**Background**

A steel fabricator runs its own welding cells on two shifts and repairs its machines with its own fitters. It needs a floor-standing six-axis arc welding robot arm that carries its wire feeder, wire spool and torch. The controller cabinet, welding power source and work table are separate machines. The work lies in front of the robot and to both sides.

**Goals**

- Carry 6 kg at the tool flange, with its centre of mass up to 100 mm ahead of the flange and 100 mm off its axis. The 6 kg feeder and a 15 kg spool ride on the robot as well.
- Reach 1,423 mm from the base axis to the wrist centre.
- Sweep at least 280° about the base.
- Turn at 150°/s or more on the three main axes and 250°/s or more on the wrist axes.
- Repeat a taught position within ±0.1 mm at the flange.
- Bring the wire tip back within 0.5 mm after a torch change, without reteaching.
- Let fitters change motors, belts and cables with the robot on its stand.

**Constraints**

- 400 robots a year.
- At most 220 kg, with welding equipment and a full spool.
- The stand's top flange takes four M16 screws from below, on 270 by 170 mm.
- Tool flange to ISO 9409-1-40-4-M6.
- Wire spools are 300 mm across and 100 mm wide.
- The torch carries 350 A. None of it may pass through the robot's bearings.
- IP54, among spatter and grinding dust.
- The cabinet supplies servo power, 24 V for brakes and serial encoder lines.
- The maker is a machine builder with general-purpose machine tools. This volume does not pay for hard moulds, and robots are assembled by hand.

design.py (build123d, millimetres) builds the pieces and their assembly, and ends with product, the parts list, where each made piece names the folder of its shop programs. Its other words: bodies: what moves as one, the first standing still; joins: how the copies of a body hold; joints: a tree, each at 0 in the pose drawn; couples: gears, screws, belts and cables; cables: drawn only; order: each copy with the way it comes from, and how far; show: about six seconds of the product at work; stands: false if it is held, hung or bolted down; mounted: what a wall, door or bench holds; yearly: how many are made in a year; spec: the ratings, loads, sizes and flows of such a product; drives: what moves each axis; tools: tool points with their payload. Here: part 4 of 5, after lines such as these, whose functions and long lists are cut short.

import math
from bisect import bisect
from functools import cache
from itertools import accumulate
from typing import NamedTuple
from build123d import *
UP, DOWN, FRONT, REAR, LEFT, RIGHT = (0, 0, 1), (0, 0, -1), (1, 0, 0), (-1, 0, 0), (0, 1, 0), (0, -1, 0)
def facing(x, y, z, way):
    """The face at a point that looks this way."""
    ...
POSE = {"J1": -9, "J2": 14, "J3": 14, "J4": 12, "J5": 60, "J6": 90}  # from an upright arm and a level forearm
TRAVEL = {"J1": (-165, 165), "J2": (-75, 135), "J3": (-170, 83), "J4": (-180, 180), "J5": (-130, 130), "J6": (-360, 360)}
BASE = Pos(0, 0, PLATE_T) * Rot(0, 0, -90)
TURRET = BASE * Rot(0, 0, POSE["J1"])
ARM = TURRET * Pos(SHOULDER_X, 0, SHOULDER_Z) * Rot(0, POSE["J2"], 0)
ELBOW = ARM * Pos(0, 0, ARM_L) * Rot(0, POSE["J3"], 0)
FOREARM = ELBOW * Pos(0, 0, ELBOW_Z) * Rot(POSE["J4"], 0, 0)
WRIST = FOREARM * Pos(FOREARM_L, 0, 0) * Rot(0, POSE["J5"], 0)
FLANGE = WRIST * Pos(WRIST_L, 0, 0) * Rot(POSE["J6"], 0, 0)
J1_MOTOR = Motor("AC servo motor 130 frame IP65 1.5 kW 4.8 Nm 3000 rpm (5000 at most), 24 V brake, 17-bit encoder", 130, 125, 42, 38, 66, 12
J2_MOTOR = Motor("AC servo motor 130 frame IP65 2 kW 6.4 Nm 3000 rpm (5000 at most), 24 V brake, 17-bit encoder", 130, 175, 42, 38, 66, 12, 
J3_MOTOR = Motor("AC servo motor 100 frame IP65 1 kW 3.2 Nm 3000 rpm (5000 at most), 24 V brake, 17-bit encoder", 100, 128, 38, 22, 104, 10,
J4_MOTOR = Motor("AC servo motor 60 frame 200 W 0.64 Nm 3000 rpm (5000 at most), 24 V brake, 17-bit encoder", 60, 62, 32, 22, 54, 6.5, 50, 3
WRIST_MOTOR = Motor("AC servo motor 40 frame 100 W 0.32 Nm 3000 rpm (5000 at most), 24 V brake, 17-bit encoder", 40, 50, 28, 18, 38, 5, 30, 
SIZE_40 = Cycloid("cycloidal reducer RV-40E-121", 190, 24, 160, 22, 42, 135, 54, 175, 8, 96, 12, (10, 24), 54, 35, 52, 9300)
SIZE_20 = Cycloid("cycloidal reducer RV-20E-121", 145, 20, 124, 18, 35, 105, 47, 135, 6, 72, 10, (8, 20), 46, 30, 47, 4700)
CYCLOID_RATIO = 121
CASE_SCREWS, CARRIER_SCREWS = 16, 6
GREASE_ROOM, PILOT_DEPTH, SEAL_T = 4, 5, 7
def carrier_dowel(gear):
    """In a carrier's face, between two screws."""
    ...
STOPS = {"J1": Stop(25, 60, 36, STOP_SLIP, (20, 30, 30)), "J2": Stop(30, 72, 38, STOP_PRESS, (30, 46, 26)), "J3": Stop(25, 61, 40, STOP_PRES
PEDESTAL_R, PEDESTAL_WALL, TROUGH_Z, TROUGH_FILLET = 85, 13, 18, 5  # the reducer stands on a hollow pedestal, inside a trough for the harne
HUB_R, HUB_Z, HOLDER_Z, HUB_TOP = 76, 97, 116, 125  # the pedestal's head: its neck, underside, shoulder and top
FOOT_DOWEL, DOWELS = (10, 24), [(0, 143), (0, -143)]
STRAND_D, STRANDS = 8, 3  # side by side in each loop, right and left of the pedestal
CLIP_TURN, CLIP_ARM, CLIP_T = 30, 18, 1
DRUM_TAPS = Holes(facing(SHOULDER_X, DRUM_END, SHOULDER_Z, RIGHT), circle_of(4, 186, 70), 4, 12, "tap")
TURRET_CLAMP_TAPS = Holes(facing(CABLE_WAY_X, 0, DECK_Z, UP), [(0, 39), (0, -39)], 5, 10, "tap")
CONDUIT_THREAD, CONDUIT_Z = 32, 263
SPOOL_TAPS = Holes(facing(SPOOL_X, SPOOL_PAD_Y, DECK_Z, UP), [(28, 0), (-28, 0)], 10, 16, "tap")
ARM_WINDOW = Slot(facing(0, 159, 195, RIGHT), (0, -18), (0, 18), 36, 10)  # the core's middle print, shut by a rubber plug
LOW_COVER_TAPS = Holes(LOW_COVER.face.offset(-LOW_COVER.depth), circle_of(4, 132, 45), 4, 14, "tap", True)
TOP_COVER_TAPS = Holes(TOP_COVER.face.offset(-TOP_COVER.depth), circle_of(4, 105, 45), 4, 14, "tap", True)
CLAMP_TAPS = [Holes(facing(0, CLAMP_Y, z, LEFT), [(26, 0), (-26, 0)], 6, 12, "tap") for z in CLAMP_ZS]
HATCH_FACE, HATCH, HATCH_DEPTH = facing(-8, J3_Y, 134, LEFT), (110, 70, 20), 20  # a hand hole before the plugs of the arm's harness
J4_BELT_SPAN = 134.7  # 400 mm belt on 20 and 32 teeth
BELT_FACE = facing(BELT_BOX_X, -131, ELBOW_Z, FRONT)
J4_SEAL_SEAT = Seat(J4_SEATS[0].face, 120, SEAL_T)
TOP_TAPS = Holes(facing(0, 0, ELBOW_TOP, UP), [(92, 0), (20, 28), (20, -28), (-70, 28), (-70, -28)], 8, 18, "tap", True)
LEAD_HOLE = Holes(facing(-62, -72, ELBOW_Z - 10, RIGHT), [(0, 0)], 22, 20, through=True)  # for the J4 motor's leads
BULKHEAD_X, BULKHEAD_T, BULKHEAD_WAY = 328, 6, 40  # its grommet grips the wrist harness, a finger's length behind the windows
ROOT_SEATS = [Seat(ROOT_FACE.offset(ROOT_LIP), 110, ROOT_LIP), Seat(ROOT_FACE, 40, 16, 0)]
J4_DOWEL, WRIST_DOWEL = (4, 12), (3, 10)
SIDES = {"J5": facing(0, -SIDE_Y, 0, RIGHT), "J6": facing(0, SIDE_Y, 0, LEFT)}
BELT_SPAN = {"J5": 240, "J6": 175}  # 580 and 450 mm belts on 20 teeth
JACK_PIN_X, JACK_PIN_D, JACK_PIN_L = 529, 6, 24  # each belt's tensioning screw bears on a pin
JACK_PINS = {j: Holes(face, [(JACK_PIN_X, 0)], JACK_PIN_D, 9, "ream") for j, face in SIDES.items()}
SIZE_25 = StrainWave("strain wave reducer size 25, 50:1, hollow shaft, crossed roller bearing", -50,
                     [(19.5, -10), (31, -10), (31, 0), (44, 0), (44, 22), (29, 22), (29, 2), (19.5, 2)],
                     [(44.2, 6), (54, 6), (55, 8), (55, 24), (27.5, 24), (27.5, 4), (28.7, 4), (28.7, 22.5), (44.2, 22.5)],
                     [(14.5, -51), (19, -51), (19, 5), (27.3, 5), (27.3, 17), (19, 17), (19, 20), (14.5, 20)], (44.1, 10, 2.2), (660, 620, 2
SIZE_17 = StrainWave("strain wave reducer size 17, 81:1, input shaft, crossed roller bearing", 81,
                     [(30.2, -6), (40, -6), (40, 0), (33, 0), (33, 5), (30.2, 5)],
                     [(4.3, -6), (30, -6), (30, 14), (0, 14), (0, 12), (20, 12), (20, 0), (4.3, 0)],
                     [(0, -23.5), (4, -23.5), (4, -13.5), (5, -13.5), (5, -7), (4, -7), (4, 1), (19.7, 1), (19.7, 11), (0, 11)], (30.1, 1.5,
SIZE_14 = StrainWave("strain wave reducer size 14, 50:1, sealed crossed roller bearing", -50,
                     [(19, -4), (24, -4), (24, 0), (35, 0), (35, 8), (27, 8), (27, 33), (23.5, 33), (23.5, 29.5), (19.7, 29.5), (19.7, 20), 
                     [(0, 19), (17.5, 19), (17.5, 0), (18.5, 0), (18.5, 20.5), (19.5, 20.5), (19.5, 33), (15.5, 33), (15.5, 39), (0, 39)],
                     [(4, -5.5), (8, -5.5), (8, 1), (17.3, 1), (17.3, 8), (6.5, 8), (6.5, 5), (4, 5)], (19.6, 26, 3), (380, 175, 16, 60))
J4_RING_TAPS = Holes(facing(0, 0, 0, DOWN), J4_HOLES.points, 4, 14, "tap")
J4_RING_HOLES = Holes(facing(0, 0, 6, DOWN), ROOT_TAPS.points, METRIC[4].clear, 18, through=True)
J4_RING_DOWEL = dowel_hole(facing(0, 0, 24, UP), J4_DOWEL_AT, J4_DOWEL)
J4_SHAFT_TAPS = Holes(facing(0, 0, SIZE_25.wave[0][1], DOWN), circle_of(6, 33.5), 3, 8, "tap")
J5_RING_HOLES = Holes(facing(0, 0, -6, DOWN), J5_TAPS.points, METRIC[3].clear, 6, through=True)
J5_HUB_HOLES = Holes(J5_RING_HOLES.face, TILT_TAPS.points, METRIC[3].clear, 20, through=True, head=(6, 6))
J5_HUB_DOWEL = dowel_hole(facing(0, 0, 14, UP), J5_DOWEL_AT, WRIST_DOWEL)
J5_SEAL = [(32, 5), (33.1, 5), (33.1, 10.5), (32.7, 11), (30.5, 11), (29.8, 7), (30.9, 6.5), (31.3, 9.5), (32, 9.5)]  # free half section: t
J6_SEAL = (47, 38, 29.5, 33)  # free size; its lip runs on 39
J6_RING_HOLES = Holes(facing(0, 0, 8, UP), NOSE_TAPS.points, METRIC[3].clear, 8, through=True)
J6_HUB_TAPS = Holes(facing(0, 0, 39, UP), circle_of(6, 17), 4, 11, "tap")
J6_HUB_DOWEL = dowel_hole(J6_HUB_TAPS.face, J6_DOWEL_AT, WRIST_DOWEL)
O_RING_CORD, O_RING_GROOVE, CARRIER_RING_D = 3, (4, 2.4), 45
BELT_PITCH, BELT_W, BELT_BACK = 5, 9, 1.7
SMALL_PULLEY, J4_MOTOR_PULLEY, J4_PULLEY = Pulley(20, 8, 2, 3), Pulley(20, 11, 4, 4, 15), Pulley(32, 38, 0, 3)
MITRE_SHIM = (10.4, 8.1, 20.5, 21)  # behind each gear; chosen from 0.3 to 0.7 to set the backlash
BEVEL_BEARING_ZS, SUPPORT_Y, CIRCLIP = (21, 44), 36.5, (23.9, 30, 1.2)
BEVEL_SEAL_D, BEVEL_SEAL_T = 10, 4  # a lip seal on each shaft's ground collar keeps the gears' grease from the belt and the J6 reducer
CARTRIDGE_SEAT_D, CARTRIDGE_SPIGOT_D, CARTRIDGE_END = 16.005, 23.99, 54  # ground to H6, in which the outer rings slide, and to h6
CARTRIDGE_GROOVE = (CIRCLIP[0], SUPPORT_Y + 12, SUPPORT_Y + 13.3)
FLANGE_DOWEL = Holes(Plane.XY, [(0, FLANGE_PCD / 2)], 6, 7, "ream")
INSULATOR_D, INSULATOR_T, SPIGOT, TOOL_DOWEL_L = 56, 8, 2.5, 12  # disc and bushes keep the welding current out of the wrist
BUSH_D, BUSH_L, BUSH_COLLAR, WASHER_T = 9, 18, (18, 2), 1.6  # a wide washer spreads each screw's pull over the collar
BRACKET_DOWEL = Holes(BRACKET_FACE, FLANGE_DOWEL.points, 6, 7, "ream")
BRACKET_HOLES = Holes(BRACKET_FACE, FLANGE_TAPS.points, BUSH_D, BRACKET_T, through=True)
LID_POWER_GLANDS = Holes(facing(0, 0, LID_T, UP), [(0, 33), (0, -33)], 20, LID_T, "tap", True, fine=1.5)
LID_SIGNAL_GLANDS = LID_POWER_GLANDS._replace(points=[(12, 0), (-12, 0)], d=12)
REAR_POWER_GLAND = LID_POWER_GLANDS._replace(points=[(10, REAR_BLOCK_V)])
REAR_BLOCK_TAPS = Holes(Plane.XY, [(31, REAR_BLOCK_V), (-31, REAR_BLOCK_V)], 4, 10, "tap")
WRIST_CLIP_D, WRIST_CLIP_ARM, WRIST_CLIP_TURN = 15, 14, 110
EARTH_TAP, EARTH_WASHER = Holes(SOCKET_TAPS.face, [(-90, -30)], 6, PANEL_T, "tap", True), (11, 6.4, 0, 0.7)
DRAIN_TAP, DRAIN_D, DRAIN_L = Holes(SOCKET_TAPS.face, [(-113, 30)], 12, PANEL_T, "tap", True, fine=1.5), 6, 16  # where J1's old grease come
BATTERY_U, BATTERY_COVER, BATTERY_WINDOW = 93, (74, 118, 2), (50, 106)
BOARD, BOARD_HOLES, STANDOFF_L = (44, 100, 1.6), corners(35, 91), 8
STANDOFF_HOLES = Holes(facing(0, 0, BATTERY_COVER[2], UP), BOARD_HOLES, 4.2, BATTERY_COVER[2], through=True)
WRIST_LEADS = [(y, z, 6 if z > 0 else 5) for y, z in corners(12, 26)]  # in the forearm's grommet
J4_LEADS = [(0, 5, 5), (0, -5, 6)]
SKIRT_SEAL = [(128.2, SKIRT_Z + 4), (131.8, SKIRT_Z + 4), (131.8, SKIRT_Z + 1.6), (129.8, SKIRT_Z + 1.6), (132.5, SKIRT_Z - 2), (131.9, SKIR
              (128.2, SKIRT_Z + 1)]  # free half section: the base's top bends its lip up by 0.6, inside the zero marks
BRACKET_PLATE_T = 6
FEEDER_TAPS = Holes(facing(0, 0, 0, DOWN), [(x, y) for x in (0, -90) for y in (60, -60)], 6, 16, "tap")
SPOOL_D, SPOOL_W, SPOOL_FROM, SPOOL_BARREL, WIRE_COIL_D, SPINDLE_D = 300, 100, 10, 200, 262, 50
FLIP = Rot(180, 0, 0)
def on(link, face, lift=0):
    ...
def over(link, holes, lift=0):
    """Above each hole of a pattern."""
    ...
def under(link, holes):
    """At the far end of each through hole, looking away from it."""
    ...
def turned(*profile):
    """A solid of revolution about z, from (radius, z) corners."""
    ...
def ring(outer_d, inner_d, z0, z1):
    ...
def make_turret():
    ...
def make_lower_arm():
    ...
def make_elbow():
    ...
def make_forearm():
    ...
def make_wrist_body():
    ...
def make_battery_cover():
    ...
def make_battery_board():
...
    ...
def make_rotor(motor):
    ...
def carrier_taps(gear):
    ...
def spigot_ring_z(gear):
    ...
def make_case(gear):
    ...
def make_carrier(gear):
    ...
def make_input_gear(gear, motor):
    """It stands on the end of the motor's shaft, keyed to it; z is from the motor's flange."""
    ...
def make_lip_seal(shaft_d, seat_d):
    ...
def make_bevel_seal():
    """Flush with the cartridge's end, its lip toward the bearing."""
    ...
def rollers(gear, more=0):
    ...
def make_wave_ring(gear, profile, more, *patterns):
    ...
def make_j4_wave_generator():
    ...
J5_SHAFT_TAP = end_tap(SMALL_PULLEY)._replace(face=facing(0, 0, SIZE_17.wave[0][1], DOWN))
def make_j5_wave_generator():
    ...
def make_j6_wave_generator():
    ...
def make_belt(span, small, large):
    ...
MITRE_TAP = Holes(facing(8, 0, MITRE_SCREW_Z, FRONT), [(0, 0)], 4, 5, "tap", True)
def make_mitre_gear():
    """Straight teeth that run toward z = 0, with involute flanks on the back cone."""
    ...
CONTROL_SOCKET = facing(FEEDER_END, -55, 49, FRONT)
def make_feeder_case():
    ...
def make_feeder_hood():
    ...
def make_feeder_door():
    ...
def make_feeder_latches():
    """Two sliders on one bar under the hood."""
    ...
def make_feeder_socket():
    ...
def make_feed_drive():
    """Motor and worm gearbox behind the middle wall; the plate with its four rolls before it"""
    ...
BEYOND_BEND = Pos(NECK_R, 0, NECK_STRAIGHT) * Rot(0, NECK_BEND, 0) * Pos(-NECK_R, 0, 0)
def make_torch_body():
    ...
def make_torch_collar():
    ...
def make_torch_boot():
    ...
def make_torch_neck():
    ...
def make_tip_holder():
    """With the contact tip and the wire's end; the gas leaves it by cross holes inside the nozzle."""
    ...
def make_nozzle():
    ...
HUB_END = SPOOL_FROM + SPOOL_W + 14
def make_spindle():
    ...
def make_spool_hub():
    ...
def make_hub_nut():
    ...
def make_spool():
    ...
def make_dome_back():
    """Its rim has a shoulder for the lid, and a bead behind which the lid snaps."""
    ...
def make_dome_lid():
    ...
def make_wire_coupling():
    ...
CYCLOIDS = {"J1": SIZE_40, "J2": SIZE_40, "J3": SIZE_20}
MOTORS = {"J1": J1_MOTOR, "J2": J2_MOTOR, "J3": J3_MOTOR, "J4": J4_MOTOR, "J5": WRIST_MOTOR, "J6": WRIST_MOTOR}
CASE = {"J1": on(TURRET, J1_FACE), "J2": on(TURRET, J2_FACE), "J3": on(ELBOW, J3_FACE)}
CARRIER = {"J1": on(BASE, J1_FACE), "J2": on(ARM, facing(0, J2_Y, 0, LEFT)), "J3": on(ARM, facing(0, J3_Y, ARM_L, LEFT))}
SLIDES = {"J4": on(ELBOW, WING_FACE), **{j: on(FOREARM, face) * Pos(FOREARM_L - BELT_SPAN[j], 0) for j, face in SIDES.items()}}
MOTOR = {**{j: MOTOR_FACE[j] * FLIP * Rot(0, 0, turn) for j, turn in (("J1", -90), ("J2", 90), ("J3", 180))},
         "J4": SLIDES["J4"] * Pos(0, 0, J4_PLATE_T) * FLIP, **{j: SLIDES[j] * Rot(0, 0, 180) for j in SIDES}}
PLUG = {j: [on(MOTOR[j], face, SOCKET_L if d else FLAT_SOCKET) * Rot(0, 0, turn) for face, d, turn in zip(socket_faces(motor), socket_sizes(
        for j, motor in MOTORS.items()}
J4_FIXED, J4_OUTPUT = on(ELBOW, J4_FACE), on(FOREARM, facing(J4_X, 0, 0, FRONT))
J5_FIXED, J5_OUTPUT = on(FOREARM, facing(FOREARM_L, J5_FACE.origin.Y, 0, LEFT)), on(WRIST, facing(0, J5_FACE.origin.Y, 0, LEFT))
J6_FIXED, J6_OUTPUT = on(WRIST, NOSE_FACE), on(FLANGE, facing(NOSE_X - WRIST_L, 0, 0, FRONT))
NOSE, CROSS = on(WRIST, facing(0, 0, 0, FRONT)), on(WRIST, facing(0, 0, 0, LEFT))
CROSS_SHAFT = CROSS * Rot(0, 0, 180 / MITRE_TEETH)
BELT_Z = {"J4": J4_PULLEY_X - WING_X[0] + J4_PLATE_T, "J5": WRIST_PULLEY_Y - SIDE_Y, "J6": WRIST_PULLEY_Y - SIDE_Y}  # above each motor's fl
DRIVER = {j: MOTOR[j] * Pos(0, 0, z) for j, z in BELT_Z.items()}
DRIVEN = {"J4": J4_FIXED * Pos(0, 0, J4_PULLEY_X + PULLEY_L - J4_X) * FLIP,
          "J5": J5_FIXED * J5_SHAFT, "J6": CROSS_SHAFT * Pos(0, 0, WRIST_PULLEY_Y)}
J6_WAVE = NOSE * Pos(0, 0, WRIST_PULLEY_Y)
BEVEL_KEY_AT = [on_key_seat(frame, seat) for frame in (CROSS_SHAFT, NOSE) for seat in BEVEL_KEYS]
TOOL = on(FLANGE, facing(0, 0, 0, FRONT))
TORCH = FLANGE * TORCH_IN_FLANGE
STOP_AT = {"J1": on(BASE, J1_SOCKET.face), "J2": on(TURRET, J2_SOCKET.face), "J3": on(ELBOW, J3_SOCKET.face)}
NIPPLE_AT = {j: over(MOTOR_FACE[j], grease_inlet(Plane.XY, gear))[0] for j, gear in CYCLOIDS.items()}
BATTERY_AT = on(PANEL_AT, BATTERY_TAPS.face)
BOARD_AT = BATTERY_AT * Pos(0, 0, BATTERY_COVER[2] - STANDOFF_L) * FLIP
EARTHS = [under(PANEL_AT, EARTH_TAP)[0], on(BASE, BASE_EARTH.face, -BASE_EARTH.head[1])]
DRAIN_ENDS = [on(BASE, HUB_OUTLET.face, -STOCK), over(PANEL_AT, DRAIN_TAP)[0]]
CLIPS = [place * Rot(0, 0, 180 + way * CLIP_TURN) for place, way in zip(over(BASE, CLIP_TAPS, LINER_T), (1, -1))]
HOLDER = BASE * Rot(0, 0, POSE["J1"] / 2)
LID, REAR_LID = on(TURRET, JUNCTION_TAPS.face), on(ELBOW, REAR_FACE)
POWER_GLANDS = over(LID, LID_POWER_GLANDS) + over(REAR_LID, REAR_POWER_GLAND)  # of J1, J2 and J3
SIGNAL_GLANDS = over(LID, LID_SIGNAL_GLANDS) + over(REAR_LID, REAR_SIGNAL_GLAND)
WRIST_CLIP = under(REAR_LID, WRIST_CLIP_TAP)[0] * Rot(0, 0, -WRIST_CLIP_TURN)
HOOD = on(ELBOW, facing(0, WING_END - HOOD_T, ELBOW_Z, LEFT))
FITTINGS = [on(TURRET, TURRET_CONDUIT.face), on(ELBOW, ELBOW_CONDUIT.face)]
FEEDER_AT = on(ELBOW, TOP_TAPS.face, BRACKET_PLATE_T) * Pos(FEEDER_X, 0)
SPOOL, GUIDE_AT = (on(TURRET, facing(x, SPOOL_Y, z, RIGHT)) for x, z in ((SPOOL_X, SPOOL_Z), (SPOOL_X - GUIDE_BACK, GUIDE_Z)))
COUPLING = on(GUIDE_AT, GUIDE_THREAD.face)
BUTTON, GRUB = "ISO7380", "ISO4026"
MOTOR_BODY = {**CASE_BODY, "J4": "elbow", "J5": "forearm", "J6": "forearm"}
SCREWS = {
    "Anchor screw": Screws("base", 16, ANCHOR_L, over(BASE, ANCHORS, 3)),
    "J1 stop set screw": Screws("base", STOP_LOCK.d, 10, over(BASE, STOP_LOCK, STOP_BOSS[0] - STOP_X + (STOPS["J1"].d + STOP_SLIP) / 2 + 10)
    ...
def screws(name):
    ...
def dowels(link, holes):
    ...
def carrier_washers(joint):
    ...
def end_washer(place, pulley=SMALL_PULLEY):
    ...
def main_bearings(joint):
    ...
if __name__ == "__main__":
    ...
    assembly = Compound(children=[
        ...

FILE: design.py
        *screws("Socket screw"),  # Socket screw
        *screws("Earth screw"),  # Earth screw
        *[place * ring(*EARTH_WASHER) for place in EARTHS],  # Earth washer
        EARTHS[0] * Pos(0, 0, EARTH_WASHER[3]) * make_nut(6, 10, 5.2),  # Earth nut-1
        *screws("Base earth screw"),  # Base earth screw
        DRAIN_ENDS[0] * make_drain_fitting(),  # Drain fitting-1
        DRAIN_ENDS[1] * make_drain_port(),  # Drain port-1
        *screws("Connector plate screw"),  # Connector plate screw
        BATTERY_AT * make_battery_cover(),  # Battery cover-1
        *[BATTERY_AT * Pos(u, v, BATTERY_COVER[2]) * FLIP * ring(STANDOFF_HOLES.d, 3, 0, STANDOFF_L) for u, v in BOARD_HOLES],  # Standoff
        BOARD_AT * make_battery_board(),  # Battery board-1
        *screws("Board screw"),  # Board screw
        *screws("Battery cover screw"),  # Battery cover screw
        BASE * Pos(0, 0, TROUGH_Z) * make_trough_liner(),  # Trough liner-1
        CLIPS[0] * make_harness_clip(STRANDS * STRAND_D, STRAND_D, CLIP_ARM),  # Power harness clip-1
        CLIPS[1] * make_harness_clip(STRANDS * STRAND_D, STRAND_D, CLIP_ARM),  # Power harness clip-2
        *screws("Harness clip screw"),  # Harness clip screw
        HOLDER * Pos(0, 0, HOLDER_Z) * make_holder_ring(),  # Holder ring-1

        TURRET * make_turret(),  # Turret-1
        TURRET * turned(*SKIRT_SEAL),  # Skirt seal-1
        CASE["J1"] * make_case(SIZE_40),  # J1 reducer case-1
        *main_bearings("J1"),  # J1 main bearing
        CARRIER["J1"] * make_carrier(SIZE_40),  # J1 carrier-1
        MOTOR["J1"] * make_input_gear(SIZE_40, J1_MOTOR),  # J1 input gear-1
        CASE["J1"] * Pos(0, 0, spigot_ring_z(SIZE_40)) * make_o_ring(SIZE_40.body_d - 5),  # J1 case O-ring-1
        CARRIER["J1"] * Pos(0, 0, SIZE_40.out - O_RING_GROOVE[1] + O_RING_CORD / 2) * make_o_ring(CARRIER_RING_D),  # J1 carrier O-ring-1
        MOTOR["J1"] * Pos(0, 0, J1_MOTOR.pilot + 3) * make_lip_seal(SIZE_40.sleeve_d, SIZE_40.seal_d),  # J1 lip seal-1
        NIPPLE_AT["J1"] * make_grease_nipple(),  # J1 grease nipple-1
        *screws("J1 vent screw"),  # J1 vent screw
        *screws("J1 case screw"),  # J1 case screw
        *dowels(CARRIER["J1"], carrier_dowel(SIZE_40)),  # J1 dowel
        *carrier_washers("J1"),  # J1 carrier washer
        *screws("J1 carrier screw"),  # J1 carrier screw
        *screws("J1 gear screw"),  # J1 gear screw
        MOTOR["J1"] * make_stator(J1_MOTOR),  # J1 stator-1
        MOTOR["J1"] * make_rotor(J1_MOTOR),  # J1 rotor-1
        MOTOR["J1"] * make_brake(J1_MOTOR),  # J1 brake-1
        MOTOR["J1"] * make_encoder(J1_MOTOR),  # J1 encoder-1
        PLUG["J1"][0] * make_round_plug(socket_sizes(J1_MOTOR)[0]),  # J1 power plug-1
        PLUG["J1"][1] * make_round_plug(socket_sizes(J1_MOTOR)[1]),  # J1 encoder plug-1
        *screws("J1 motor screw"),  # J1 motor screw

        CASE["J2"] * make_case(SIZE_40),  # J2 reducer case-1
        *main_bearings("J2"),  # J2 main bearing
        CARRIER["J2"] * make_carrier(SIZE_40),  # J2 carrier-1
        MOTOR["J2"] * make_input_gear(SIZE_40, J2_MOTOR),  # J2 input gear-1
        CASE["J2"] * Pos(0, 0, spigot_ring_z(SIZE_40)) * make_o_ring(SIZE_40.body_d - 5),  # J2 case O-ring-1
        CARRIER["J2"] * Pos(0, 0, SIZE_40.out - O_RING_GROOVE[1] + O_RING_CORD / 2) * make_o_ring(CARRIER_RING_D),  # J2 carrier O-ring-1
        MOTOR["J2"] * Pos(0, 0, J2_MOTOR.pilot + 3) * make_lip_seal(SIZE_40.sleeve_d, SIZE_40.seal_d),  # J2 lip seal-1
        NIPPLE_AT["J2"] * make_grease_nipple(),  # J2 grease nipple-1
        *screws("J2 vent screw"),  # J2 vent screw
        *screws("J2 case screw"),  # J2 case screw
        *dowels(CARRIER["J2"], carrier_dowel(SIZE_40)),  # J2 dowel
        *carrier_washers("J2"),  # J2 carrier washer
        *screws("J2 carrier screw"),  # J2 carrier screw
        *screws("J2 gear screw"),  # J2 gear screw
        MOTOR["J2"] * make_stator(J2_MOTOR),  # J2 stator-1
        MOTOR["J2"] * make_rotor(J2_MOTOR),  # J2 rotor-1
        MOTOR["J2"] * make_brake(J2_MOTOR),  # J2 brake-1
        MOTOR["J2"] * make_encoder(J2_MOTOR),  # J2 encoder-1
        PLUG["J2"][0] * make_round_plug(socket_sizes(J2_MOTOR)[0]),  # J2 power plug-1

        PLUG["J2"][1] * make_round_plug(socket_sizes(J2_MOTOR)[1]),  # J2 encoder plug-1
        *screws("J2 motor screw"),  # J2 motor screw
        on(TURRET, DRUM_TAPS.face) * make_drum_cap(),  # Drum cap-1
        *screws("Drum cap screw"),  # Drum cap screw
        *screws("Drum plug"),  # Drum plug
        STOP_AT["J2"] * make_j2_stop_post(),  # J2 stop post-1
        STOP_AT["J2"] * make_buffer(STOPS["J2"]),  # J2 buffer-1
        LID * make_junction_lid(),  # Junction lid-1
        on(TURRET, TURRET_CLAMP_TAPS.face) * make_turret_clamp(),  # Turret clamp-1
        *screws("Turret clamp screw"),  # Turret clamp screw
        *[place * make_gland(LID_POWER_GLANDS.d) for place in POWER_GLANDS[:2]],  # Turret gland
        *[place * make_gland(LID_SIGNAL_GLANDS.d) for place in SIGNAL_GLANDS],  # Encoder gland
        FITTINGS[0] * make_conduit_fitting(),  # Turret conduit fitting-1
        *screws("Junction lid screw"),  # Junction lid screw

        ARM * make_lower_arm(),  # Lower arm-1
        on(ARM, LOW_COVER_TAPS.face) * make_shoulder_cover(),  # Shoulder cover-1
        on(ARM, TOP_COVER_TAPS.face) * make_elbow_cover(),  # Elbow cover-1
        on(ARM, ARM_WINDOW.face) * make_window_plug(),  # Window plug-1
        *[on(ARM, taps.face) * make_conduit_support() for taps in CLAMP_TAPS],  # Conduit support
        *screws("Hub cover screw"),  # Hub cover screw
        *screws("Conduit support screw"),  # Conduit support screw

        ELBOW * make_elbow(),  # Elbow-1
        CASE["J3"] * make_case(SIZE_20),  # J3 reducer case-1
        *main_bearings("J3"),  # J3 main bearing
        CARRIER["J3"] * make_carrier(SIZE_20),  # J3 carrier-1
        MOTOR["J3"] * make_input_gear(SIZE_20, J3_MOTOR),  # J3 input gear-1
        CASE["J3"] * Pos(0, 0, spigot_ring_z(SIZE_20)) * make_o_ring(SIZE_20.body_d - 5),  # J3 case O-ring-1
        CARRIER["J3"] * Pos(0, 0, SIZE_20.out - O_RING_GROOVE[1] + O_RING_CORD / 2) * make_o_ring(CARRIER_RING_D),  # J3 carrier O-ring-1
        MOTOR["J3"] * Pos(0, 0, J3_MOTOR.pilot + 3) * make_lip_seal(SIZE_20.sleeve_d, SIZE_20.seal_d),  # J3 lip seal-1
        NIPPLE_AT["J3"] * make_angled_nipple(),  # J3 grease nipple-1
        *screws("J3 vent screw"),  # J3 vent screw
        *screws("J3 case screw"),  # J3 case screw
        *dowels(CARRIER["J3"], carrier_dowel(SIZE_20)),  # J3 dowel
        *carrier_washers("J3"),  # J3 carrier washer
        *screws("J3 carrier screw"),  # J3 carrier screw
        *screws("J3 gear screw"),  # J3 gear screw
        MOTOR["J3"] * make_stator(J3_MOTOR),  # J3 stator-1
        MOTOR["J3"] * make_rotor(J3_MOTOR),  # J3 rotor-1
        MOTOR["J3"] * make_brake(J3_MOTOR),  # J3 brake-1
        MOTOR["J3"] * make_encoder(J3_MOTOR),  # J3 encoder-1
        PLUG["J3"][0] * make_round_plug(socket_sizes(J3_MOTOR)[0]),  # J3 power plug-1
        PLUG["J3"][1] * make_round_plug(socket_sizes(J3_MOTOR)[1]),  # J3 encoder plug-1
        *screws("J3 motor screw"),  # J3 motor screw
        STOP_AT["J3"] * make_j3_stop_post(),  # J3 stop post-1
        STOP_AT["J3"] * make_buffer(STOPS["J3"]),  # J3 buffer-1
        FITTINGS[1] * make_conduit_fitting(),  # Elbow conduit fitting-1
        REAR_LID * make_rear_cover(),  # Rear cover-1
        REAR_LID * make_elbow_block(),  # Elbow plug block-1
        *[on(REAR_LID, face) * make_arm_plug() for face in ARM_SOCKETS],  # Arm harness plug
        *[on(REAR_LID, face) * make_wrist_harness_plug() for face in WRIST_SOCKETS],  # Wrist harness plug
        WRIST_CLIP * make_harness_clip(WRIST_CLIP_D, WRIST_CLIP_D, WRIST_CLIP_ARM),  # Wrist harness clip-1
        *screws("Wrist clip screw"),  # Wrist clip screw
        POWER_GLANDS[2] * make_gland(REAR_POWER_GLAND.d),  # Elbow gland-1
        on(ELBOW, HATCH_FACE) * make_hatch_cover(),  # Hatch cover-1
        *screws("Hatch cover screw"),  # Hatch cover screw
        *screws("Elbow block screw"),  # Elbow block screw
        *screws("Rear cover screw"),  # Rear cover screw

        J4_FIXED * make_wave_ring(SIZE_25, SIZE_25.fixed, 0, J4_RING_TAPS),  # J4 circular spline-1
        J4_FIXED * rollers(SIZE_25),  # J4 crossed rollers-1
        J4_OUTPUT * make_wave_ring(SIZE_25, SIZE_25.output, 0.07, J4_RING_HOLES, J4_RING_DOWEL),  # J4 flexspline-1
        J4_FIXED * make_j4_wave_generator(),  # J4 wave generator-1
        on(ELBOW, J4_SEAL_SEAT.face) * FLIP * make_lip_seal(ROOT_SEATS[0].d, J4_SEAL_SEAT.d),  # J4 seal-1
        DRIVEN["J4"] * make_pulley(J4_PULLEY),  # J4 pulley-1
        DRIVER["J4"] * make_pulley(J4_MOTOR_PULLEY),  # J4 motor pulley-1
        DRIVER["J4"] * make_belt(J4_BELT_SPAN, J4_MOTOR_PULLEY, J4_PULLEY),  # J4 belt-1
        SLIDES["J4"] * make_j4_motor_plate(),  # J4 motor plate-1
        MOTOR["J4"] * make_stator(J4_MOTOR),  # J4 stator-1
        MOTOR["J4"] * make_rotor(J4_MOTOR),  # J4 rotor-1
        MOTOR["J4"] * make_brake(J4_MOTOR),  # J4 brake-1
        MOTOR["J4"] * make_encoder(J4_MOTOR),  # J4 encoder-1
        PLUG["J4"][0] * make_flat_plug(),  # J4 power plug-1
        PLUG["J4"][1] * make_flat_plug(),  # J4 encoder plug-1
        *screws("J4 motor screw"),  # J4 motor screw
        *screws("J4 reducer screw"),  # J4 reducer screw
        *screws("J4 pulley screw"),  # J4 pulley screw
        end_washer(DRIVER["J4"], J4_MOTOR_PULLEY),  # J4 end washer-1
        *screws("J4 driver screw"),  # J4 driver screw
        *screws("J4 slide screw"),  # J4 slide screw
        on(ELBOW, LEAD_HOLE.face, -2) * FLIP * make_lead_grommet(LEAD_HOLE.d, 15, 1.2, J4_LEADS),  # Elbow grommet-1
        on(ELBOW, BELT_FACE) * make_belt_cover(),  # Belt cover-1
        HOOD * make_hood(),  # Hood-1
        *screws("Belt cover screw"),  # Belt cover screw
        *screws("Hood side screw"),  # Hood side screw
        *screws("Hood rear screw"),  # Hood rear screw

        FOREARM * make_forearm(),  # Forearm-1
        on(FOREARM, facing(0, 0, 0, FRONT)) * make_guard_tube(),  # Guard tube-1
        on(FOREARM, facing(BULKHEAD_X, 0, 0, REAR)) * Rot(0, 0, 180) * make_lead_grommet(BULKHEAD_WAY, BULKHEAD_T, 1.2, WRIST_LEADS),  # Forearm grommet-1
        *dowels(J4_OUTPUT, J4_RING_DOWEL),  # J4 dowel
        *screws("Throat screw"),  # Throat screw
        *screws("Forearm screw"),  # Forearm screw
        SLIDES["J5"] * make_j5_motor_plate(),  # J5 motor plate-1
        MOTOR["J5"] * make_stator(WRIST_MOTOR),  # J5 stator-1
        MOTOR["J5"] * make_rotor(WRIST_MOTOR),  # J5 rotor-1
        MOTOR["J5"] * make_brake(WRIST_MOTOR),  # J5 brake-1
        MOTOR["J5"] * make_encoder(WRIST_MOTOR),  # J5 encoder-1
        PLUG["J5"][0] * make_flat_plug(),  # J5 power plug-1
        PLUG["J5"][1] * make_flat_plug(),  # J5 encoder plug-1
        *screws("J5 motor screw"),  # J5 motor screw
        DRIVER["J5"] * make_pulley(SMALL_PULLEY),  # Wrist pulley-1
        DRIVEN["J5"] * make_pulley(SMALL_PULLEY),  # Wrist pulley-2
        SLIDES["J5"] * Pos(0, 0, BELT_Z["J5"]) * make_belt(BELT_SPAN["J5"], SMALL_PULLEY, SMALL_PULLEY),  # J5 belt-1
        over(FOREARM, JACK_PINS["J5"], -8)[0] * make_dowel(JACK_PIN_D, JACK_PIN_L),  # Tensioning pin-1
        on(FOREARM, SIDES["J5"]) * make_side_cover(),  # Side cover-1
        end_washer(DRIVER["J5"]),  # End washer-1
        end_washer(DRIVEN["J5"]),  # End washer-2
        *screws("J5 driver screw"),  # J5 driver screw
        *screws("J5 driven screw"),  # J5 driven screw
        *screws("J5 slide screw"),  # J5 slide screw
        *screws("J5 tensioning screw"),  # J5 tensioning screw
        *screws("J5 cover screw"),  # J5 cover screw

        SLIDES["J6"] * make_j6_motor_plate(),  # J6 motor plate-1
        MOTOR["J6"] * make_stator(WRIST_MOTOR),  # J6 stator-1
        MOTOR["J6"] * make_rotor(WRIST_MOTOR),  # J6 rotor-1
        MOTOR["J6"] * make_brake(WRIST_MOTOR),  # J6 brake-1
        MOTOR["J6"] * make_encoder(WRIST_MOTOR),  # J6 encoder-1
        PLUG["J6"][0] * make_flat_plug(),  # J6 power plug-1
        PLUG["J6"][1] * make_flat_plug(),  # J6 encoder plug-1
        *screws("J6 motor screw"),  # J6 motor screw
        DRIVER["J6"] * make_pulley(SMALL_PULLEY),  # Wrist pulley-3
        DRIVEN["J6"] * make_pulley(SMALL_PULLEY),  # Wrist pulley-4
        SLIDES["J6"] * Pos(0, 0, BELT_Z["J6"]) * make_belt(BELT_SPAN["J6"], SMALL_PULLEY, SMALL_PULLEY),  # J6 belt-1
        over(FOREARM, JACK_PINS["J6"], -8)[0] * make_dowel(JACK_PIN_D, JACK_PIN_L),  # Tensioning pin-2
        on(FOREARM, SIDES["J6"]) * make_side_cover(),  # Side cover-2
        end_washer(DRIVER["J6"]),  # End washer-3
        end_washer(DRIVEN["J6"]),  # End washer-4
        *screws("J6 driver screw"),  # J6 driver screw
        *screws("J6 driven screw"),  # J6 driven screw
        *screws("J6 slide screw"),  # J6 slide screw
        *screws("J6 tensioning screw"),  # J6 tensioning screw
        *screws("J6 cover screw"),  # J6 cover screw

        J5_FIXED * make_wave_ring(SIZE_17, SIZE_17.fixed, 0, J5_RING_HOLES),  # J5 fixed ring-1
        J5_FIXED * rollers(SIZE_17),  # J5 crossed rollers-1
        J5_FIXED * turned(*J5_SEAL),  # J5 seal-1
        J5_OUTPUT * make_wave_ring(SIZE_17, SIZE_17.output, 0.07, J5_HUB_HOLES, J5_HUB_DOWEL),  # J5 output ring-1
        J5_FIXED * make_j5_wave_generator(),  # J5 wave generator-1
        *screws("J5 reducer screw"),  # J5 reducer screw
        *screws("J5 output screw"),  # J5 output screw
        WRIST * make_wrist_body(),  # Wrist body-1
        *dowels(J5_OUTPUT, J5_HUB_DOWEL),  # J5 dowel
        CROSS * Pos(0, 0, SUPPORT_Y) * make_outer_ring("6005"),  # Support outer ring-1
        CROSS * Pos(0, 0, SUPPORT_Y) * make_inner_ring("6005"),  # Support inner ring-1
        CROSS * Pos(0, 0, CARTRIDGE_GROOVE[1]) * make_clip(*CIRCLIP, 4),  # Support circlip-1
        *[place * make_cartridge() for place in (CROSS, NOSE)],  # Cartridge
        *[place * Pos(0, 0, z) * make_outer_ring("688") for place in (CROSS, NOSE) for z in BEVEL_BEARING_ZS],  # Bevel outer ring
        *[place * Pos(0, 0, z) * make_inner_ring("688") for place in (CROSS, NOSE) for z in BEVEL_BEARING_ZS],  # Bevel inner ring
        *[place * make_bevel_shaft() for place in (CROSS_SHAFT, NOSE)],  # Bevel shaft
        *[place * make_bevel_spacer() for place in (CROSS_SHAFT, NOSE)],  # Bevel spacer
        *[place * ring(*MITRE_SHIM) for place in (CROSS_SHAFT, NOSE)],  # Gear shim
        *[place * Pos(0, 0, CARTRIDGE_END) * make_bevel_seal() for place in (CROSS, NOSE)],  # Bevel seal
        *[place * make_key(SMALL_PULLEY) for place in BEVEL_KEY_AT],  # Bevel key
        *[place * make_mitre_gear() for place in (CROSS_SHAFT, NOSE)],  # Mitre gear
        *screws("Cross gear set screw"),  # Cross gear set screw
        *screws("Nose gear set screw"),  # Nose gear set screw
        *screws("Cross cartridge screw"),  # Cross cartridge screw
        *screws("Nose cartridge screw"),  # Nose cartridge screw
        J6_FIXED * make_wave_ring(SIZE_14, SIZE_14.fixed, 0, J6_RING_HOLES),  # J6 circular spline-1
        J6_FIXED * rollers(SIZE_14),  # J6 crossed rollers-1
        J6_FIXED * ring(*J6_SEAL),  # J6 seal-1
        J6_OUTPUT * make_wave_ring(SIZE_14, SIZE_14.output, 0.07, J6_HUB_TAPS, J6_HUB_DOWEL),  # J6 flexspline-1
        J6_FIXED * make_j6_wave_generator(),  # J6 wave generator-1
        end_washer(J6_WAVE),  # End washer-5
        *screws("J6 wave generator screw"),  # J6 wave generator screw
        J6_FIXED * make_nose_cap(),  # Nose cap-1
        TOOL * make_tool_flange(),  # Tool flange-1
        *dowels(J6_OUTPUT, J6_HUB_DOWEL),  # J6 dowel
        *screws("Wrist grease plug"),  # Wrist grease plug
        *screws("Wrist plug"),  # Wrist plug
        *screws("Nose cap screw"),  # Nose cap screw
        *screws("Flange screw"),  # Flange screw

        over(TOOL, FLANGE_DOWEL, -6)[0] * make_dowel(FLANGE_DOWEL.d, TOOL_DOWEL_L),  # Tool dowel-1
        over(FLANGE, BRACKET_DOWEL, -6)[0] * make_dowel(FLANGE_DOWEL.d, TOOL_DOWEL_L),  # Tool dowel-2
        *[place * make_insulating_bush() for place in under(FLANGE, BRACKET_HOLES)],  # Insulating bush
        *[place * ring(BUSH_COLLAR[0], 6.4, BUSH_COLLAR[1], BUSH_COLLAR[1] + WASHER_T) for place in under(FLANGE, BRACKET_HOLES)],  # Bush washer
        TOOL * make_insulating_disc(),  # Insulating disc-1
        FLANGE * make_torch_bracket(),  # Torch bracket-1
        TORCH * make_torch_clamp(),  # Torch clamp-1
        *screws("Torch bracket screw"),  # Torch bracket screw
        *screws("Torch clamp screw"),  # Torch clamp screw
        *screws("Pinch screw"),  # Pinch screw
        TORCH * make_torch_body(),  # Torch body-1
        TORCH * make_torch_collar(),  # Torch collar-1
        TORCH * make_torch_boot(),  # Torch boot-1
        TORCH * make_torch_neck(),  # Torch neck-1
        TORCH * BEYOND_BEND * make_tip_holder(),  # Torch tip-1
        TORCH * BEYOND_BEND * make_nozzle(),  # Torch nozzle-1

        on(ELBOW, TOP_TAPS.face) * make_feeder_plate(),  # Feeder plate-1
        *screws("Feeder plate screw"),  # Feeder plate screw
        *screws("Feeder screw"),  # Feeder screw
        FEEDER_AT * make_feeder_case(),  # Feeder case-1
        FEEDER_AT * make_feeder_hood(),  # Feeder hood-1
        FEEDER_AT * make_feeder_door(),  # Feeder door-1
        FEEDER_AT * make_feeder_latches(),  # Feeder latches-1
        on(FEEDER_AT, CONTROL_SOCKET) * make_feeder_socket(),  # Feeder socket-1
        FEEDER_AT * make_feed_drive(),  # Feed drive-1

        on(TURRET, SPOOL_TAPS.face) * make_spool_bracket(),  # Spool bracket-1
        *screws("Spool bracket screw"),  # Spool bracket screw
        SPOOL * make_dome_back(),  # Spool cover back-1
        SPOOL * make_spindle(),  # Spool spindle-1
        SPOOL * Pos(0, 0, -BRACKET_PLATE_T) * FLIP * make_nut(12, 18, 10.8),  # Spindle nut-1
        SPOOL * make_spool_hub(),  # Spool hub-1
        SPOOL * Pos(0, 0, SPOOL_FROM) * make_spool(),  # Spool-1
        SPOOL * Pos(0, 0, SPOOL_FROM) * ring(WIRE_COIL_D, SPOOL_BARREL, 4, SPOOL_W - 4),  # Welding wire-1
        SPOOL * Pos(0, 0, SPOOL_FROM + SPOOL_W) * make_hub_nut(),  # Hub nut-1
        SPOOL * make_dome_lid(),  # Spool cover lid-1
        GUIDE_AT * make_wire_guide(),  # Wire guide-1
        *screws("Wire guide screw"),  # Wire guide screw
        COUPLING * make_wire_coupling(),  # Wire coupling-1
    ])


# ================================================================ the product
SEVERAL = {"Base dowel": 2, "Anchor washer": 4, "Earth washer": 2, "Standoff": 4, "Power harness clip": 2, "Turret gland": 2, "Arm harness plug": 3, "Wrist harness plug": 4, "Conduit support": 2,
           "Tool dowel": 2, "Insulating bush": 4, "Bush washer": 4, **{f"{j} main bearing": 2 for j in CYCLOIDS},
           **{f"{j} carrier washer": CARRIER_SCREWS for j in CYCLOIDS}, **{name: len(kind.places) for name, kind in SCREWS.items()}}


def copies(*names):
    """A name with a number is that copy; one without stands for all its copies."""
    return [c for name in names for c in ([name] if name.rpartition("-")[2].isdigit() else [f"{name}-{k + 1}" for k in range(SEVERAL.get(name, 1))])]


def point(frame, x=0, y=0, z=0):
    return [round(v, 3) for v in (frame * Pos(x, y, z)).position]


def heading(frame, way=UP):
    return [round(v, 6) for v in ((frame * Pos(*way)).position - frame.position).normalized()]


def threads(*patterns):
    return [{"male": False, "d": holes.d, "pitch": holes.pitch, "from": point(holes.face.location, u, v), "to": point(holes.face.location, u, v, -holes.depth)}
            for holes in patterns for u, v in holes.points]


def thread(male, d, pitch, z0, z1, frame=Pos()):
    return [{"male": male, "d": d, "pitch": pitch, "from": point(frame, z=z0), "to": point(frame, z=z1)}]


def made(name, material, finish):
    return {name: {"folder": name.lower().replace(" ", "_"), "material": material, "finish": finish}}


def bought(name, sold_as, material, finish, grams, **more):
    return {name: {"bought": sold_as, "material": material, "finish": finish, "grams": round(grams, 1), **more}}


def pin(size):
    return {"bought": "ISO2338 {}x{}".format(*size)}


def motor_pieces(j):
    motor = MOTORS[j]
    sockets = [{"threads": thread(True, d, 1.25, SOCKET_L, SOCKET_L - PLUG_THREAD, face.location)} if d else {} for face, d in zip(socket_faces(motor), socket_sizes(motor))]
    pieces = (bought(f"{j} stator", motor.name, "steel", "#4a4b50 paint", 0.6 * motor.grams)
              | bought(f"{j} rotor", motor.name, "steel", "steel", 0.18 * motor.grams, threads=threads(shaft_tap(motor)))
              | bought(f"{j} brake", motor.name, "steel", "#4a4b50 paint", 0.17 * motor.grams, **sockets[0])
              | bought(f"{j} encoder", motor.name, "aluminium", "#55565c paint" if motor.cap_d > motor.square else "#4d3a44 plastic", 0.05 * motor.grams, **sockets[1]))
    for lead, d, contacts in zip(("power", "encoder"), socket_sizes(motor), ("4 x 40 A and 2 x 10 A", "8 x 3 A")):
        pieces |= (bought(f"{j} {lead} plug", f"keyed elbow plug M{d}, {lead}, {contacts}", "zinc", "dark grey paint", 4 * d, threads=thread(False, d, 1.25, -PLUG_THREAD, 0)) if d
                   else bought(f"{j} {lead} plug", f"keyed flat plug, {lead}", "PA6", "black plastic", 4))
    return pieces


def cycloid_pieces(j):
    gear = CYCLOIDS[j]
    return (bought(f"{j} reducer case", gear.name, "steel", WHITE, 0.3 * gear.grams)
            | bought(f"{j} main bearing", gear.name, "steel", "steel", 0.06 * gear.grams)
            | bought(f"{j} carrier", gear.name, "steel", "steel", 0.54 * gear.grams, threads=threads(carrier_taps(gear)))
            | bought(f"{j} input gear", gear.name, "steel", "blackened steel", 0.04 * gear.grams)
            | {f"{j} case O-ring": {"bought": f"ORING {gear.body_d - 5}x{O_RING_CORD}"}, f"{j} carrier O-ring": {"bought": f"ORING {CARRIER_RING_D}x{O_RING_CORD}"}}
            | bought(f"{j} lip seal", f"radial lip seal {gear.sleeve_d} x {gear.seal_d} x {SEAL_T}", "rubber FKM", "#5a3324 rubber", 12)
            | {f"{j} dowel": pin(gear.dowel), f"{j} carrier washer": {"bought": f"ISO7089 M{gear.out_screw}", "finish": "blackened steel"}}
            | bought(f"{j} grease nipple", f"grease nipple DIN 71412 {'C, angled 90 degrees,' if j == 'J3' else 'A'} M6", "steel", "zinc steel", 3,
                     threads=thread(True, 6, 1, 0, -NIPPLE_THREAD))
            | bought(f"{j} buffer", "urethane bush 90 Shore A, {} x {} x {}".format(*STOPS[j].sleeve), "TPU", "black rubber", 1.2e-3 * make_buffer(STOPS[j]).volume))


def wave_pieces(j, gear, fixed, output, taps):
    """taps: the tapped holes of each part that has some."""
    parts = (fixed, output, "crossed rollers", "wave generator")
    return merged(*(bought(f"{j} {part}", gear.name, "steel", "steel", grams, **({"threads": threads(taps[part])} if part in taps else {})) for part, grams in zip(parts, gear.grams)))


def pulley_piece(name, pulley, grams):
    fixing = f"keyway {pulley.key}" if pulley.key else "six bolt holes"
    return bought(name, f"flanged pulley HTD {pulley.teeth}-5M-{BELT_W}, hard anodised, bore {pulley.bore} H7, {fixing}", "aluminium", "aluminium", grams)


def merged(*parts):
    return {name: entry for part in parts for name, entry in part.items()}


WHITE, GREY, DARK, BLACK = "#f2f1ec paint", "#8e9098 paint", "#57565a paint", "#1c1c1e paint"
CAST, STEEL, SHEET, ALLOY = "aluminium A356", "mild steel S235", "aluminium 5052-H32", "aluminium 6061-T6"  # the foundry delivers A356 in the T6 temper
PLATED = ("Throat screw", "J5 cover screw", "J6 cover screw", "Nose cap screw", "Junction lid screw", "Torch clamp screw", "Torch bracket screw", "Pinch screw")
FEEDER_UNIT = "four-roll wire feeder 24 V 80 W with gas valve"
TORCH_UNIT = "air-cooled MIG torch 350 A with shock sensor, key 6 h9"
HUB_UNIT = "braked spool hub for 15 kg spools"
PIECES = merged(
    made("Base plate", STEEL, "#b4b6b4 paint"), made("Base", "cast iron", WHITE), made("Turret", "ductile iron", WHITE),
    *(made(name, CAST, WHITE) for name in ("Lower arm", "Elbow", "Forearm", "Wrist body", "Side cover")),
    *(made(name, STEEL, WHITE) for name in ("Connector plate", "Battery cover", "Drum cap", "Junction lid", "Rear cover")),
    *(made(name, SHEET, WHITE) for name in ("Shoulder cover", "Elbow cover", "Hatch cover")),
    *(made(name, STEEL, "zinc steel") for name in ("J4 motor plate", "J5 motor plate", "J6 motor plate")),
    *(made(name, "steel C45", "blackened steel") for name in ("J1 stop post", "J2 stop post", "J3 stop post", "Bevel spacer")),
    *(made(name, "alloy steel 42CrMo4", "blackened steel") for name in ("Cartridge", "Bevel shaft")), made("Tool flange", "alloy steel 42CrMo4", "zinc steel"),
    *(made(name, ALLOY, "aluminium") for name in ("Torch bracket", "Torch clamp")),
    made("Nose cap", ALLOY, WHITE), made("Belt cover", SHEET, GREY), made("Hood", "steel DC01", DARK), made("Feeder plate", STEEL, BLACK), made("Spool bracket", "structural steel S355", DARK),
    *(made(name, "acetal (POM)", "white plastic") for name in ("Guard tube", "Holder ring", "Trough liner")), made("Wire guide", "acetal (POM)", "#e6e66e plastic"),
    *(made(name, "phenolic laminate", "#c9c6bc plastic") for name in ("Insulating disc", "Insulating bush")), made("Battery board", "FR4", "green"),
    *(motor_pieces(j) for j in MOTORS), *(cycloid_pieces(j) for j in CYCLOIDS),
    wave_pieces("J4", SIZE_25, "circular spline", "flexspline", {"circular spline": J4_RING_TAPS, "wave generator": J4_SHAFT_TAPS}),
    bought("J4 seal", f"radial lip seal {ROOT_SEATS[0].d} x {J4_SEAL_SEAT.d} x {SEAL_T}", "rubber NBR", "black rubber", 18),
    wave_pieces("J5", SIZE_17, "fixed ring", "output ring", {"wave generator": J5_SHAFT_TAP}), bought("J5 seal", SIZE_17.name, "rubber NBR", "#3f8f5f rubber", 4),
    wave_pieces("J6", SIZE_14, "circular spline", "flexspline", {"flexspline": J6_HUB_TAPS}), bought("J6 seal", SIZE_14.name, "rubber NBR", "black rubber", 2),
    pulley_piece("J4 pulley", J4_PULLEY, 37), pulley_piece("J4 motor pulley", J4_MOTOR_PULLEY, 30), pulley_piece("Wrist pulley", SMALL_PULLEY, 22),
    bought("End washer", "shaft end washer 3.2 x 12 x 1", "steel", "blackened steel", 0.8), bought("J4 end washer", "shaft end washer 4.2 x 15 x 1", "steel", "blackened steel", 1.3),
    bought("Bevel key", "parallel key DIN 6885 A 2 x 2 x 8", "steel", "steel", 0.2), bought("Gear shim", "shim ring 8 x 10.4 x 0.5, hardened", "steel", "steel", 0.1),
    bought("Bevel seal", f"radial lip seal {BEVEL_SEAL_D} x 16 x {BEVEL_SEAL_T}", "rubber FKM", "#5a3324 rubber", 1),
    *(bought(f"{j} belt", f"toothed belt HTD {length}-5M-9", "rubber CR", "black rubber", length / 30) for j, length in (("J4", 400), ("J5", 580), ("J6", 450))),
    bought("Mitre gear", "hardened mitre gear, module 1, 20 teeth, bore 8 H7, keyway 2", "steel", "blackened steel", 16, threads=threads(MITRE_TAP)),
    *(bought(f"{name} {part} ring", sold_as, "steel", "steel", share * grams) for part, share in (("inner", 0.35), ("outer", 0.65))
      for name, sold_as, grams in (("Support", "sealed ball bearing 6005-2RS", 80), ("Bevel", "ball bearing 688-ZZ, clearance C3", 4))),
    {"Base dowel": pin(FOOT_DOWEL), "Tensioning pin": pin((JACK_PIN_D, JACK_PIN_L)), "Tool dowel": pin((6, TOOL_DOWEL_L)),
     "J4 dowel": pin(J4_DOWEL), "J5 dowel": pin(WRIST_DOWEL), "J6 dowel": pin(WRIST_DOWEL),
     "Anchor washer": {"bought": "ISO7089 M16"}, "Standoff": {"bought": f"STANDOFF M3x{STANDOFF_L}"},
     "Encoder gland": {"bought": f"GLAND M{LID_SIGNAL_GLANDS.d}"}, "Spindle nut": {"bought": "ISO4032 M12"}, "Earth nut": {"bought": "ISO4032 M6"}},
    {name: {"bought": f"{kind.standard} M{kind.d}x{kind.length}", "finish": "zinc steel" if kind.standard == BUTTON or name in PLATED else "blackened steel"} for name, kind in SCREWS.items()},
    bought("Support circlip", "circlip DIN 471 25 x 1.2", "spring steel", "blackened steel", 2, flexible=True),

    bought("Base socket", "heavy-duty keyed socket, size 24B bulkhead housing, clip-in modules of 9 x 40 A and 24 x 10 A with earth", "aluminium", "#9a9da0 paint", 380),
    bought("Signal socket", "heavy-duty keyed socket, size 10B bulkhead housing, clip-in modules of 36 x 10 A", "aluminium", "#9a9da0 paint", 180),
    bought("Earth washer", "toothed lock washer DIN 6797 A 6.4", "steel", "zinc steel", 0.3),
    *(bought(f"{link} gland", "cable gland M20 x 1.5, for leads of 10 to 14", "PA6", "black plastic", 12, threads=thread(True, LID_POWER_GLANDS.d, LID_POWER_GLANDS.pitch, 0, -8))
      for link in ("Turret", "Elbow")),
    bought("Power harness clip", f"rubber-lined flat cable clip {STRANDS * STRAND_D} x {STRAND_D}, hinged and latched, M5", "steel", "zinc steel", 10),
    bought("Wrist harness clip", f"rubber-lined P-clip {WRIST_CLIP_D} x 12, M5", "steel", "zinc steel", 8),
    bought("Drain fitting", "push-in fitting M6, for tube 6", "brass", "brass", 7, threads=thread(True, 6, 1, 0, -NIPPLE_THREAD)),
    bought("Drain port", "bulkhead push-in fitting M12 x 1.5, for tube 6, with M6 port", "brass", "brass", 22,
           threads=thread(True, DRAIN_TAP.d, DRAIN_TAP.pitch, 0, -DRAIN_L) + threads(DRAIN_MOUTH)),
    bought("Turret clamp", "split strain-relief clamp for a 24 x 64 way, rubber-lined, six holes 8", "PA6-GF30", "black plastic", 35),
    bought("Window plug", "oval blanking plug 36 x 72", "rubber EPDM", "#9a9a96 rubber", 18),
    bought("Elbow grommet", "slit cable grommet 22, two holes", "rubber CR", "black rubber", 9), bought("Forearm grommet", "slit cable grommet 40, four holes", "rubber CR", "black rubber", 20),
    bought("Bush washer", "wide washer ISO 7093 M6", "steel", "zinc steel", 2.8), bought("Skirt seal", "extruded rubber lip strip 4.3 x 6.6, 820 long, ends bonded", "rubber NBR", "black rubber", 15),
    bought("Elbow plug block", "block of seven coded sockets: 6 x 23 A, 16 x 9 A, 24 x 3 A and four of 6 x 5 A, with crimp contacts", "PA6", "black plastic", 120, threads=threads(REAR_BLOCK_TAPS)),
    bought("Arm harness plug", "latched plug 22 x 14, coded, with the crimp contacts of its socket", "PA6", "black plastic", 12),
    bought("Wrist harness plug", "push-pull plug 12, keyed, 6 x 5 A, 250 V", "PA6", "black plastic", 5),
    *(bought(f"{link} conduit fitting", "divisible conduit fitting NW23 M32", "PA6", "#b9bbbd plastic", 30, threads=thread(True, CONDUIT_THREAD, 1.5, 0, -12)) for link in ("Turret", "Elbow")),
    bought("Conduit support", "hinged conduit support NW23", "aluminium", "aluminium", 45),
    bought("Torch body", TORCH_UNIT, "aluminium", "aluminium", 330), bought("Torch collar", TORCH_UNIT, "brass", "brass", 150), bought("Torch boot", TORCH_UNIT, "PA6", "black rubber", 260),
    bought("Torch neck", TORCH_UNIT, "copper", BLACK, 190), bought("Torch tip", TORCH_UNIT, "brass", "brass", 70), bought("Torch nozzle", TORCH_UNIT, "copper", "#a39d8c paint", 45),
    bought("Feeder case", FEEDER_UNIT, "PA6-GF30", "#38383b plastic", 1700, threads=threads(FEEDER_TAPS)), bought("Feeder hood", FEEDER_UNIT, "ABS", "#d9d9dc plastic", 300),
    bought("Feeder door", FEEDER_UNIT, "ABS", "#d4583a plastic", 150), bought("Feeder socket", FEEDER_UNIT, "PA6", "white plastic", 10),
    bought("Feeder latches", FEEDER_UNIT, "ABS", "#7d2226 plastic", 18), bought("Feed drive", FEEDER_UNIT, "steel", "steel", 3400),
    bought("Spool spindle", HUB_UNIT, "steel", "zinc steel", 300, threads=thread(True, 12, 1.75, 0, -20)),
    bought("Spool hub", HUB_UNIT, "PA6", "black plastic", 200, threads=thread(True, SPINDLE_D, 3, HUB_END, HUB_END - 16)),
    bought("Hub nut", "spool hub nut M50", "PA6", "black plastic", 25, threads=thread(False, SPINDLE_D, 3, 0, 12)),
    bought("Spool", "spool D300 with 1.2 mm copper-coated wire", "PS", "black plastic", 700), bought("Welding wire", "spool D300 with 1.2 mm copper-coated wire", "steel", "copper", 14000),
    bought("Spool cover back", "spool cover D300, back", "PC", "clear", 330), bought("Spool cover lid", "spool cover D300, lid", "PC", "clear", 380),
    bought("Wire coupling", "wire conduit coupling M10", "brass", "#303032 paint", 35, threads=thread(True, 10, 1.5, 0, -20)))


def motor_copies(j):
    return [f"{j} {part}" for part in ("stator", "brake", "encoder", "power plug", "encoder plug")]


def case_copies(j):
    return [*motor_copies(j), *(f"{j} {part}" for part in ("reducer case", "main bearing", "case O-ring", "lip seal", "grease nipple"))]


def carrier_copies(j):
    return [f"{j} {part}" for part in ("carrier", "carrier O-ring", "carrier washer", "dowel")]


FEEDER_COPIES = ["Feeder case", "Feeder hood", "Feeder door", "Feeder latches", "Feeder socket", "Feed drive"]
TORCH_COPIES = [f"Torch {part}" for part in ("body", "collar", "boot", "neck", "tip", "nozzle")]
BODIES = {
    "base": ["Base plate", "Base", *carrier_copies("J1")],
    "cable holder": ["Holder ring"],
    "turret": ["Turret", *case_copies("J1"), *case_copies("J2"), "J2 stop post", "J2 buffer", "Skirt seal", "Drum cap", "Junction lid", "Turret clamp", "Turret gland", "Turret conduit fitting",
               "Encoder gland-1", "Encoder gland-2", "Spool bracket", "Spool cover back", "Spool cover lid", "Spool spindle", "Spindle nut", "Wire guide", "Wire coupling"],
    "spool": ["Spool hub", "Spool", "Welding wire", "Hub nut"],
    "lower arm": ["Lower arm", *carrier_copies("J2"), *carrier_copies("J3"), "Shoulder cover", "Elbow cover", "Window plug", "Conduit support"],
    "elbow": ["Elbow", *case_copies("J3"), *motor_copies("J4"), "J3 stop post", "J3 buffer", "Elbow grommet", "Elbow conduit fitting", "Rear cover", "Elbow plug block", "Arm harness plug",
              "Wrist harness plug", "Wrist harness clip", "Hatch cover", "Elbow gland", "Encoder gland-3",
              "J4 circular spline", "J4 crossed rollers", "J4 seal", "J4 belt", "J4 motor plate", "Belt cover", "Hood", "Feeder plate", *FEEDER_COPIES],
    "forearm": ["Forearm", "J4 flexspline", "J4 dowel", "Guard tube", "Forearm grommet", *motor_copies("J5"), *motor_copies("J6"), "J5 motor plate", "J6 motor plate", "J5 belt", "J6 belt", "Tensioning pin-1",
                "Tensioning pin-2", "Side cover-1", "Side cover-2", "J5 fixed ring", "J5 crossed rollers", "J5 seal", "Support outer ring"],
    "wrist": ["Wrist body", "J5 output ring", "J5 dowel", "Cartridge-1", "Cartridge-2", *(f"Bevel outer ring-{k}" for k in range(1, 5)), "Support inner ring", "Support circlip",
              "Bevel seal-1", "Bevel seal-2", "J6 circular spline", "J6 crossed rollers", "J6 seal", "Nose cap"],
    "flange": ["Tool flange", "J6 flexspline", "J6 dowel", "Tool dowel", "Insulating disc", "Insulating bush", "Bush washer", "Torch bracket", "Torch clamp", *TORCH_COPIES],
    **{f"{j} rotor": [f"{j} rotor", f"{j} input gear"] for j in CYCLOIDS},
    "J4 rotor": ["J4 rotor", "J4 motor pulley", "J4 end washer"],
    "J5 rotor": ["J5 rotor", "Wrist pulley-1", "End washer-1"], "J6 rotor": ["J6 rotor", "Wrist pulley-3", "End washer-3"],
    "J4 input": ["J4 wave generator", "J4 pulley"], "J5 input": ["J5 wave generator", "Wrist pulley-2", "End washer-2"],
    "J6 input": ["Bevel shaft-1", "Bevel spacer-1", "Gear shim-1", "Mitre gear-1", "Bevel inner ring-1", "Bevel inner ring-2", "Bevel key-1", "Bevel key-2", "Wrist pulley-4", "End washer-4"],
    "J6 shaft": ["Bevel shaft-2", "Bevel spacer-2", "Gear shim-2", "Mitre gear-2", "Bevel inner ring-3", "Bevel inner ring-4", "Bevel key-3", "Bevel key-4", "J6 wave generator", "End washer-5"],
}
PRESSED = [*((f"Base dowel-{k}", "Base plate") for k in (1, 2)), *((f"Standoff-{k}", "Battery cover") for k in range(1, 5)),
           ("J2 stop post", "Turret"), ("J3 stop post", "Elbow"),
           *((f"{j} dowel", f"{j} carrier") for j in CYCLOIDS), ("J4 dowel", "J4 flexspline"), ("J5 dowel", "J5 output ring"), ("J6 dowel", "J6 flexspline"),
           ("J1 lip seal", "Turret"), ("J2 lip seal", "Turret"), ("J3 lip seal", "Elbow"), ("J4 seal", "Elbow"), ("J5 seal", "Forearm"),
           *((f"Bevel seal-{k}", f"Cartridge-{k}") for k in (1, 2)), ("Tensioning pin-1", "Forearm"), ("Tensioning pin-2", "Forearm"),
           *((f"Bevel inner ring-{k + 1}", f"Bevel shaft-{k // 2 + 1}") for k in range(4)), ("Support inner ring", "Cartridge-1"),
           ("Tool dowel-1", "Tool flange"), ("Tool dowel-2", "Torch bracket"), ("Feeder socket", "Feeder case"),
           ("Window plug", "Lower arm"), ("Elbow grommet", "Elbow"), ("Forearm grommet", "Forearm"),
           *((plug, "Elbow plug block") for plug in copies("Arm harness plug", "Wrist harness plug")),  # these and the flat plugs are latched
           *((f"{j} {lead} plug", f"{j} {part}") for j in BELT_Z for lead, part in (("power", "brake"), ("encoder", "encoder")))]
GLUED = [*((f"{j} buffer", f"{j} stop post") for j in STOPS), ("Skirt seal", "Turret")]


def hinge(name, fixed, moving, frame, way=UP, **more):
    return {"name": name, "type": "hinge", "on": fixed, "moves": moving, "at": point(frame), "axis": heading(frame, way), **more}


def axis(j, fixed, moving, frame, way):
    return hinge(j, fixed, moving, frame, way, range=[end - POSE[j] for end in TRAVEL[j]])


JOINTS = [
    axis("J1", "base", "turret", CASE["J1"], DOWN), axis("J2", "turret", "lower arm", CASE["J2"], UP), axis("J3", "lower arm", "elbow", CASE["J3"], UP),
    axis("J4", "elbow", "forearm", J4_FIXED, UP), axis("J5", "forearm", "wrist", CROSS, UP), axis("J6", "wrist", "flange", TOOL, UP),
    *(hinge(f"{j} rotor", body, f"{j} rotor", MOTOR[j], DOWN if j in ("J1", "J5") else UP) for j, body in MOTOR_BODY.items()),
    hinge("J4 input", "elbow", "J4 input", J4_FIXED), hinge("J5 input", "forearm", "J5 input", J5_FIXED),
    hinge("J6 input", "wrist", "J6 input", CROSS), hinge("J6 shaft", "wrist", "J6 shaft", NOSE),
    hinge("cable holder", "base", "cable holder", HOLDER), hinge("spool", "turret", "spool", SPOOL, holds_by=copies("Spool spindle", "Spool hub")),
]
COUPLES = [
    *({"follows": f"{j} rotor", "drive": j, "ratio": way * CYCLOID_RATIO, "between": copies(f"{j} input gear", f"{j} carrier"), "unit": True} for j, way in (("J1", -1), ("J2", 1), ("J3", -1))),
    {"follows": "J4 input", "drive": "J4", "ratio": SIZE_25.ratio, "between": copies("J4 wave generator", "J4 flexspline"), "unit": True},
    {"follows": "J5 input", "drive": "J5", "ratio": SIZE_17.ratio, "between": copies("J5 wave generator", "J5 output ring"), "unit": True},
    {"follows": "J6 shaft", "drive": "J6", "ratio": SIZE_14.ratio, "between": copies("J6 wave generator", "J6 flexspline"), "unit": True},
    {"follows": "J6 input", "drive": "J6 shaft", "ratio": -1, "between": ["Mitre gear-1", "Mitre gear-2"]},  # J5 also turns this stage, and the controller corrects it
    *({"follows": f"{j} rotor", "drive": f"{j} input", "between": copies(driver, driven), "belt": f"{j} belt-1"}
      for j, driver, driven in (("J4", "J4 motor pulley", "J4 pulley"), ("J5", "Wrist pulley-1", "Wrist pulley-2"), ("J6", "Wrist pulley-3", "Wrist pulley-4"))),
    {"follows": "cable holder", "drive": "J1", "ratio": 0.5, "cable": True},  # the harness loops roll on at half the turret's speed, and take the ring with them
]
RATINGS = {"J1": (412, 1029, 175), "J2": (412, 1029, 175), "J3": (167, 412, 185), "J4": (35, 98, 330), "J5": (18, 53, 360), "J6": (7, 23, 600)}  # N m rated and peak, degrees a second


def put(frame, way, travel, *names):
    return {"put": [c for name in names for c in ([name] if name[0] == "@" else copies(name))], "from": heading(frame, way), "travel": travel}


def drive_in(*names):
    return [put(SCREWS[name].places[0], UP, SCREWS[name].length + 2, name) for name in names]


def reach_in(name, places, lift, ways):
    """Parts under an overhang: each comes in from the side, then down."""
    return [{"put": [copy], "path": [[lift * v for v in heading(place)], [220 * v for v in way]]} for copy, place, way in zip(copies(name), places, ways)]


def group(name, first, *steps):
    return {"group": name, "steps": [{"put": copies(*first)}, *steps]}


def motor_unit(j):
    return [f"{j} {part}" for part in ("stator", "rotor", "brake", "encoder")]


def plug_in(j):
    return [put(place, UP, 12, f"{j} {lead} plug") for place, lead in zip(PLUG[j], ("power", "encoder"))]
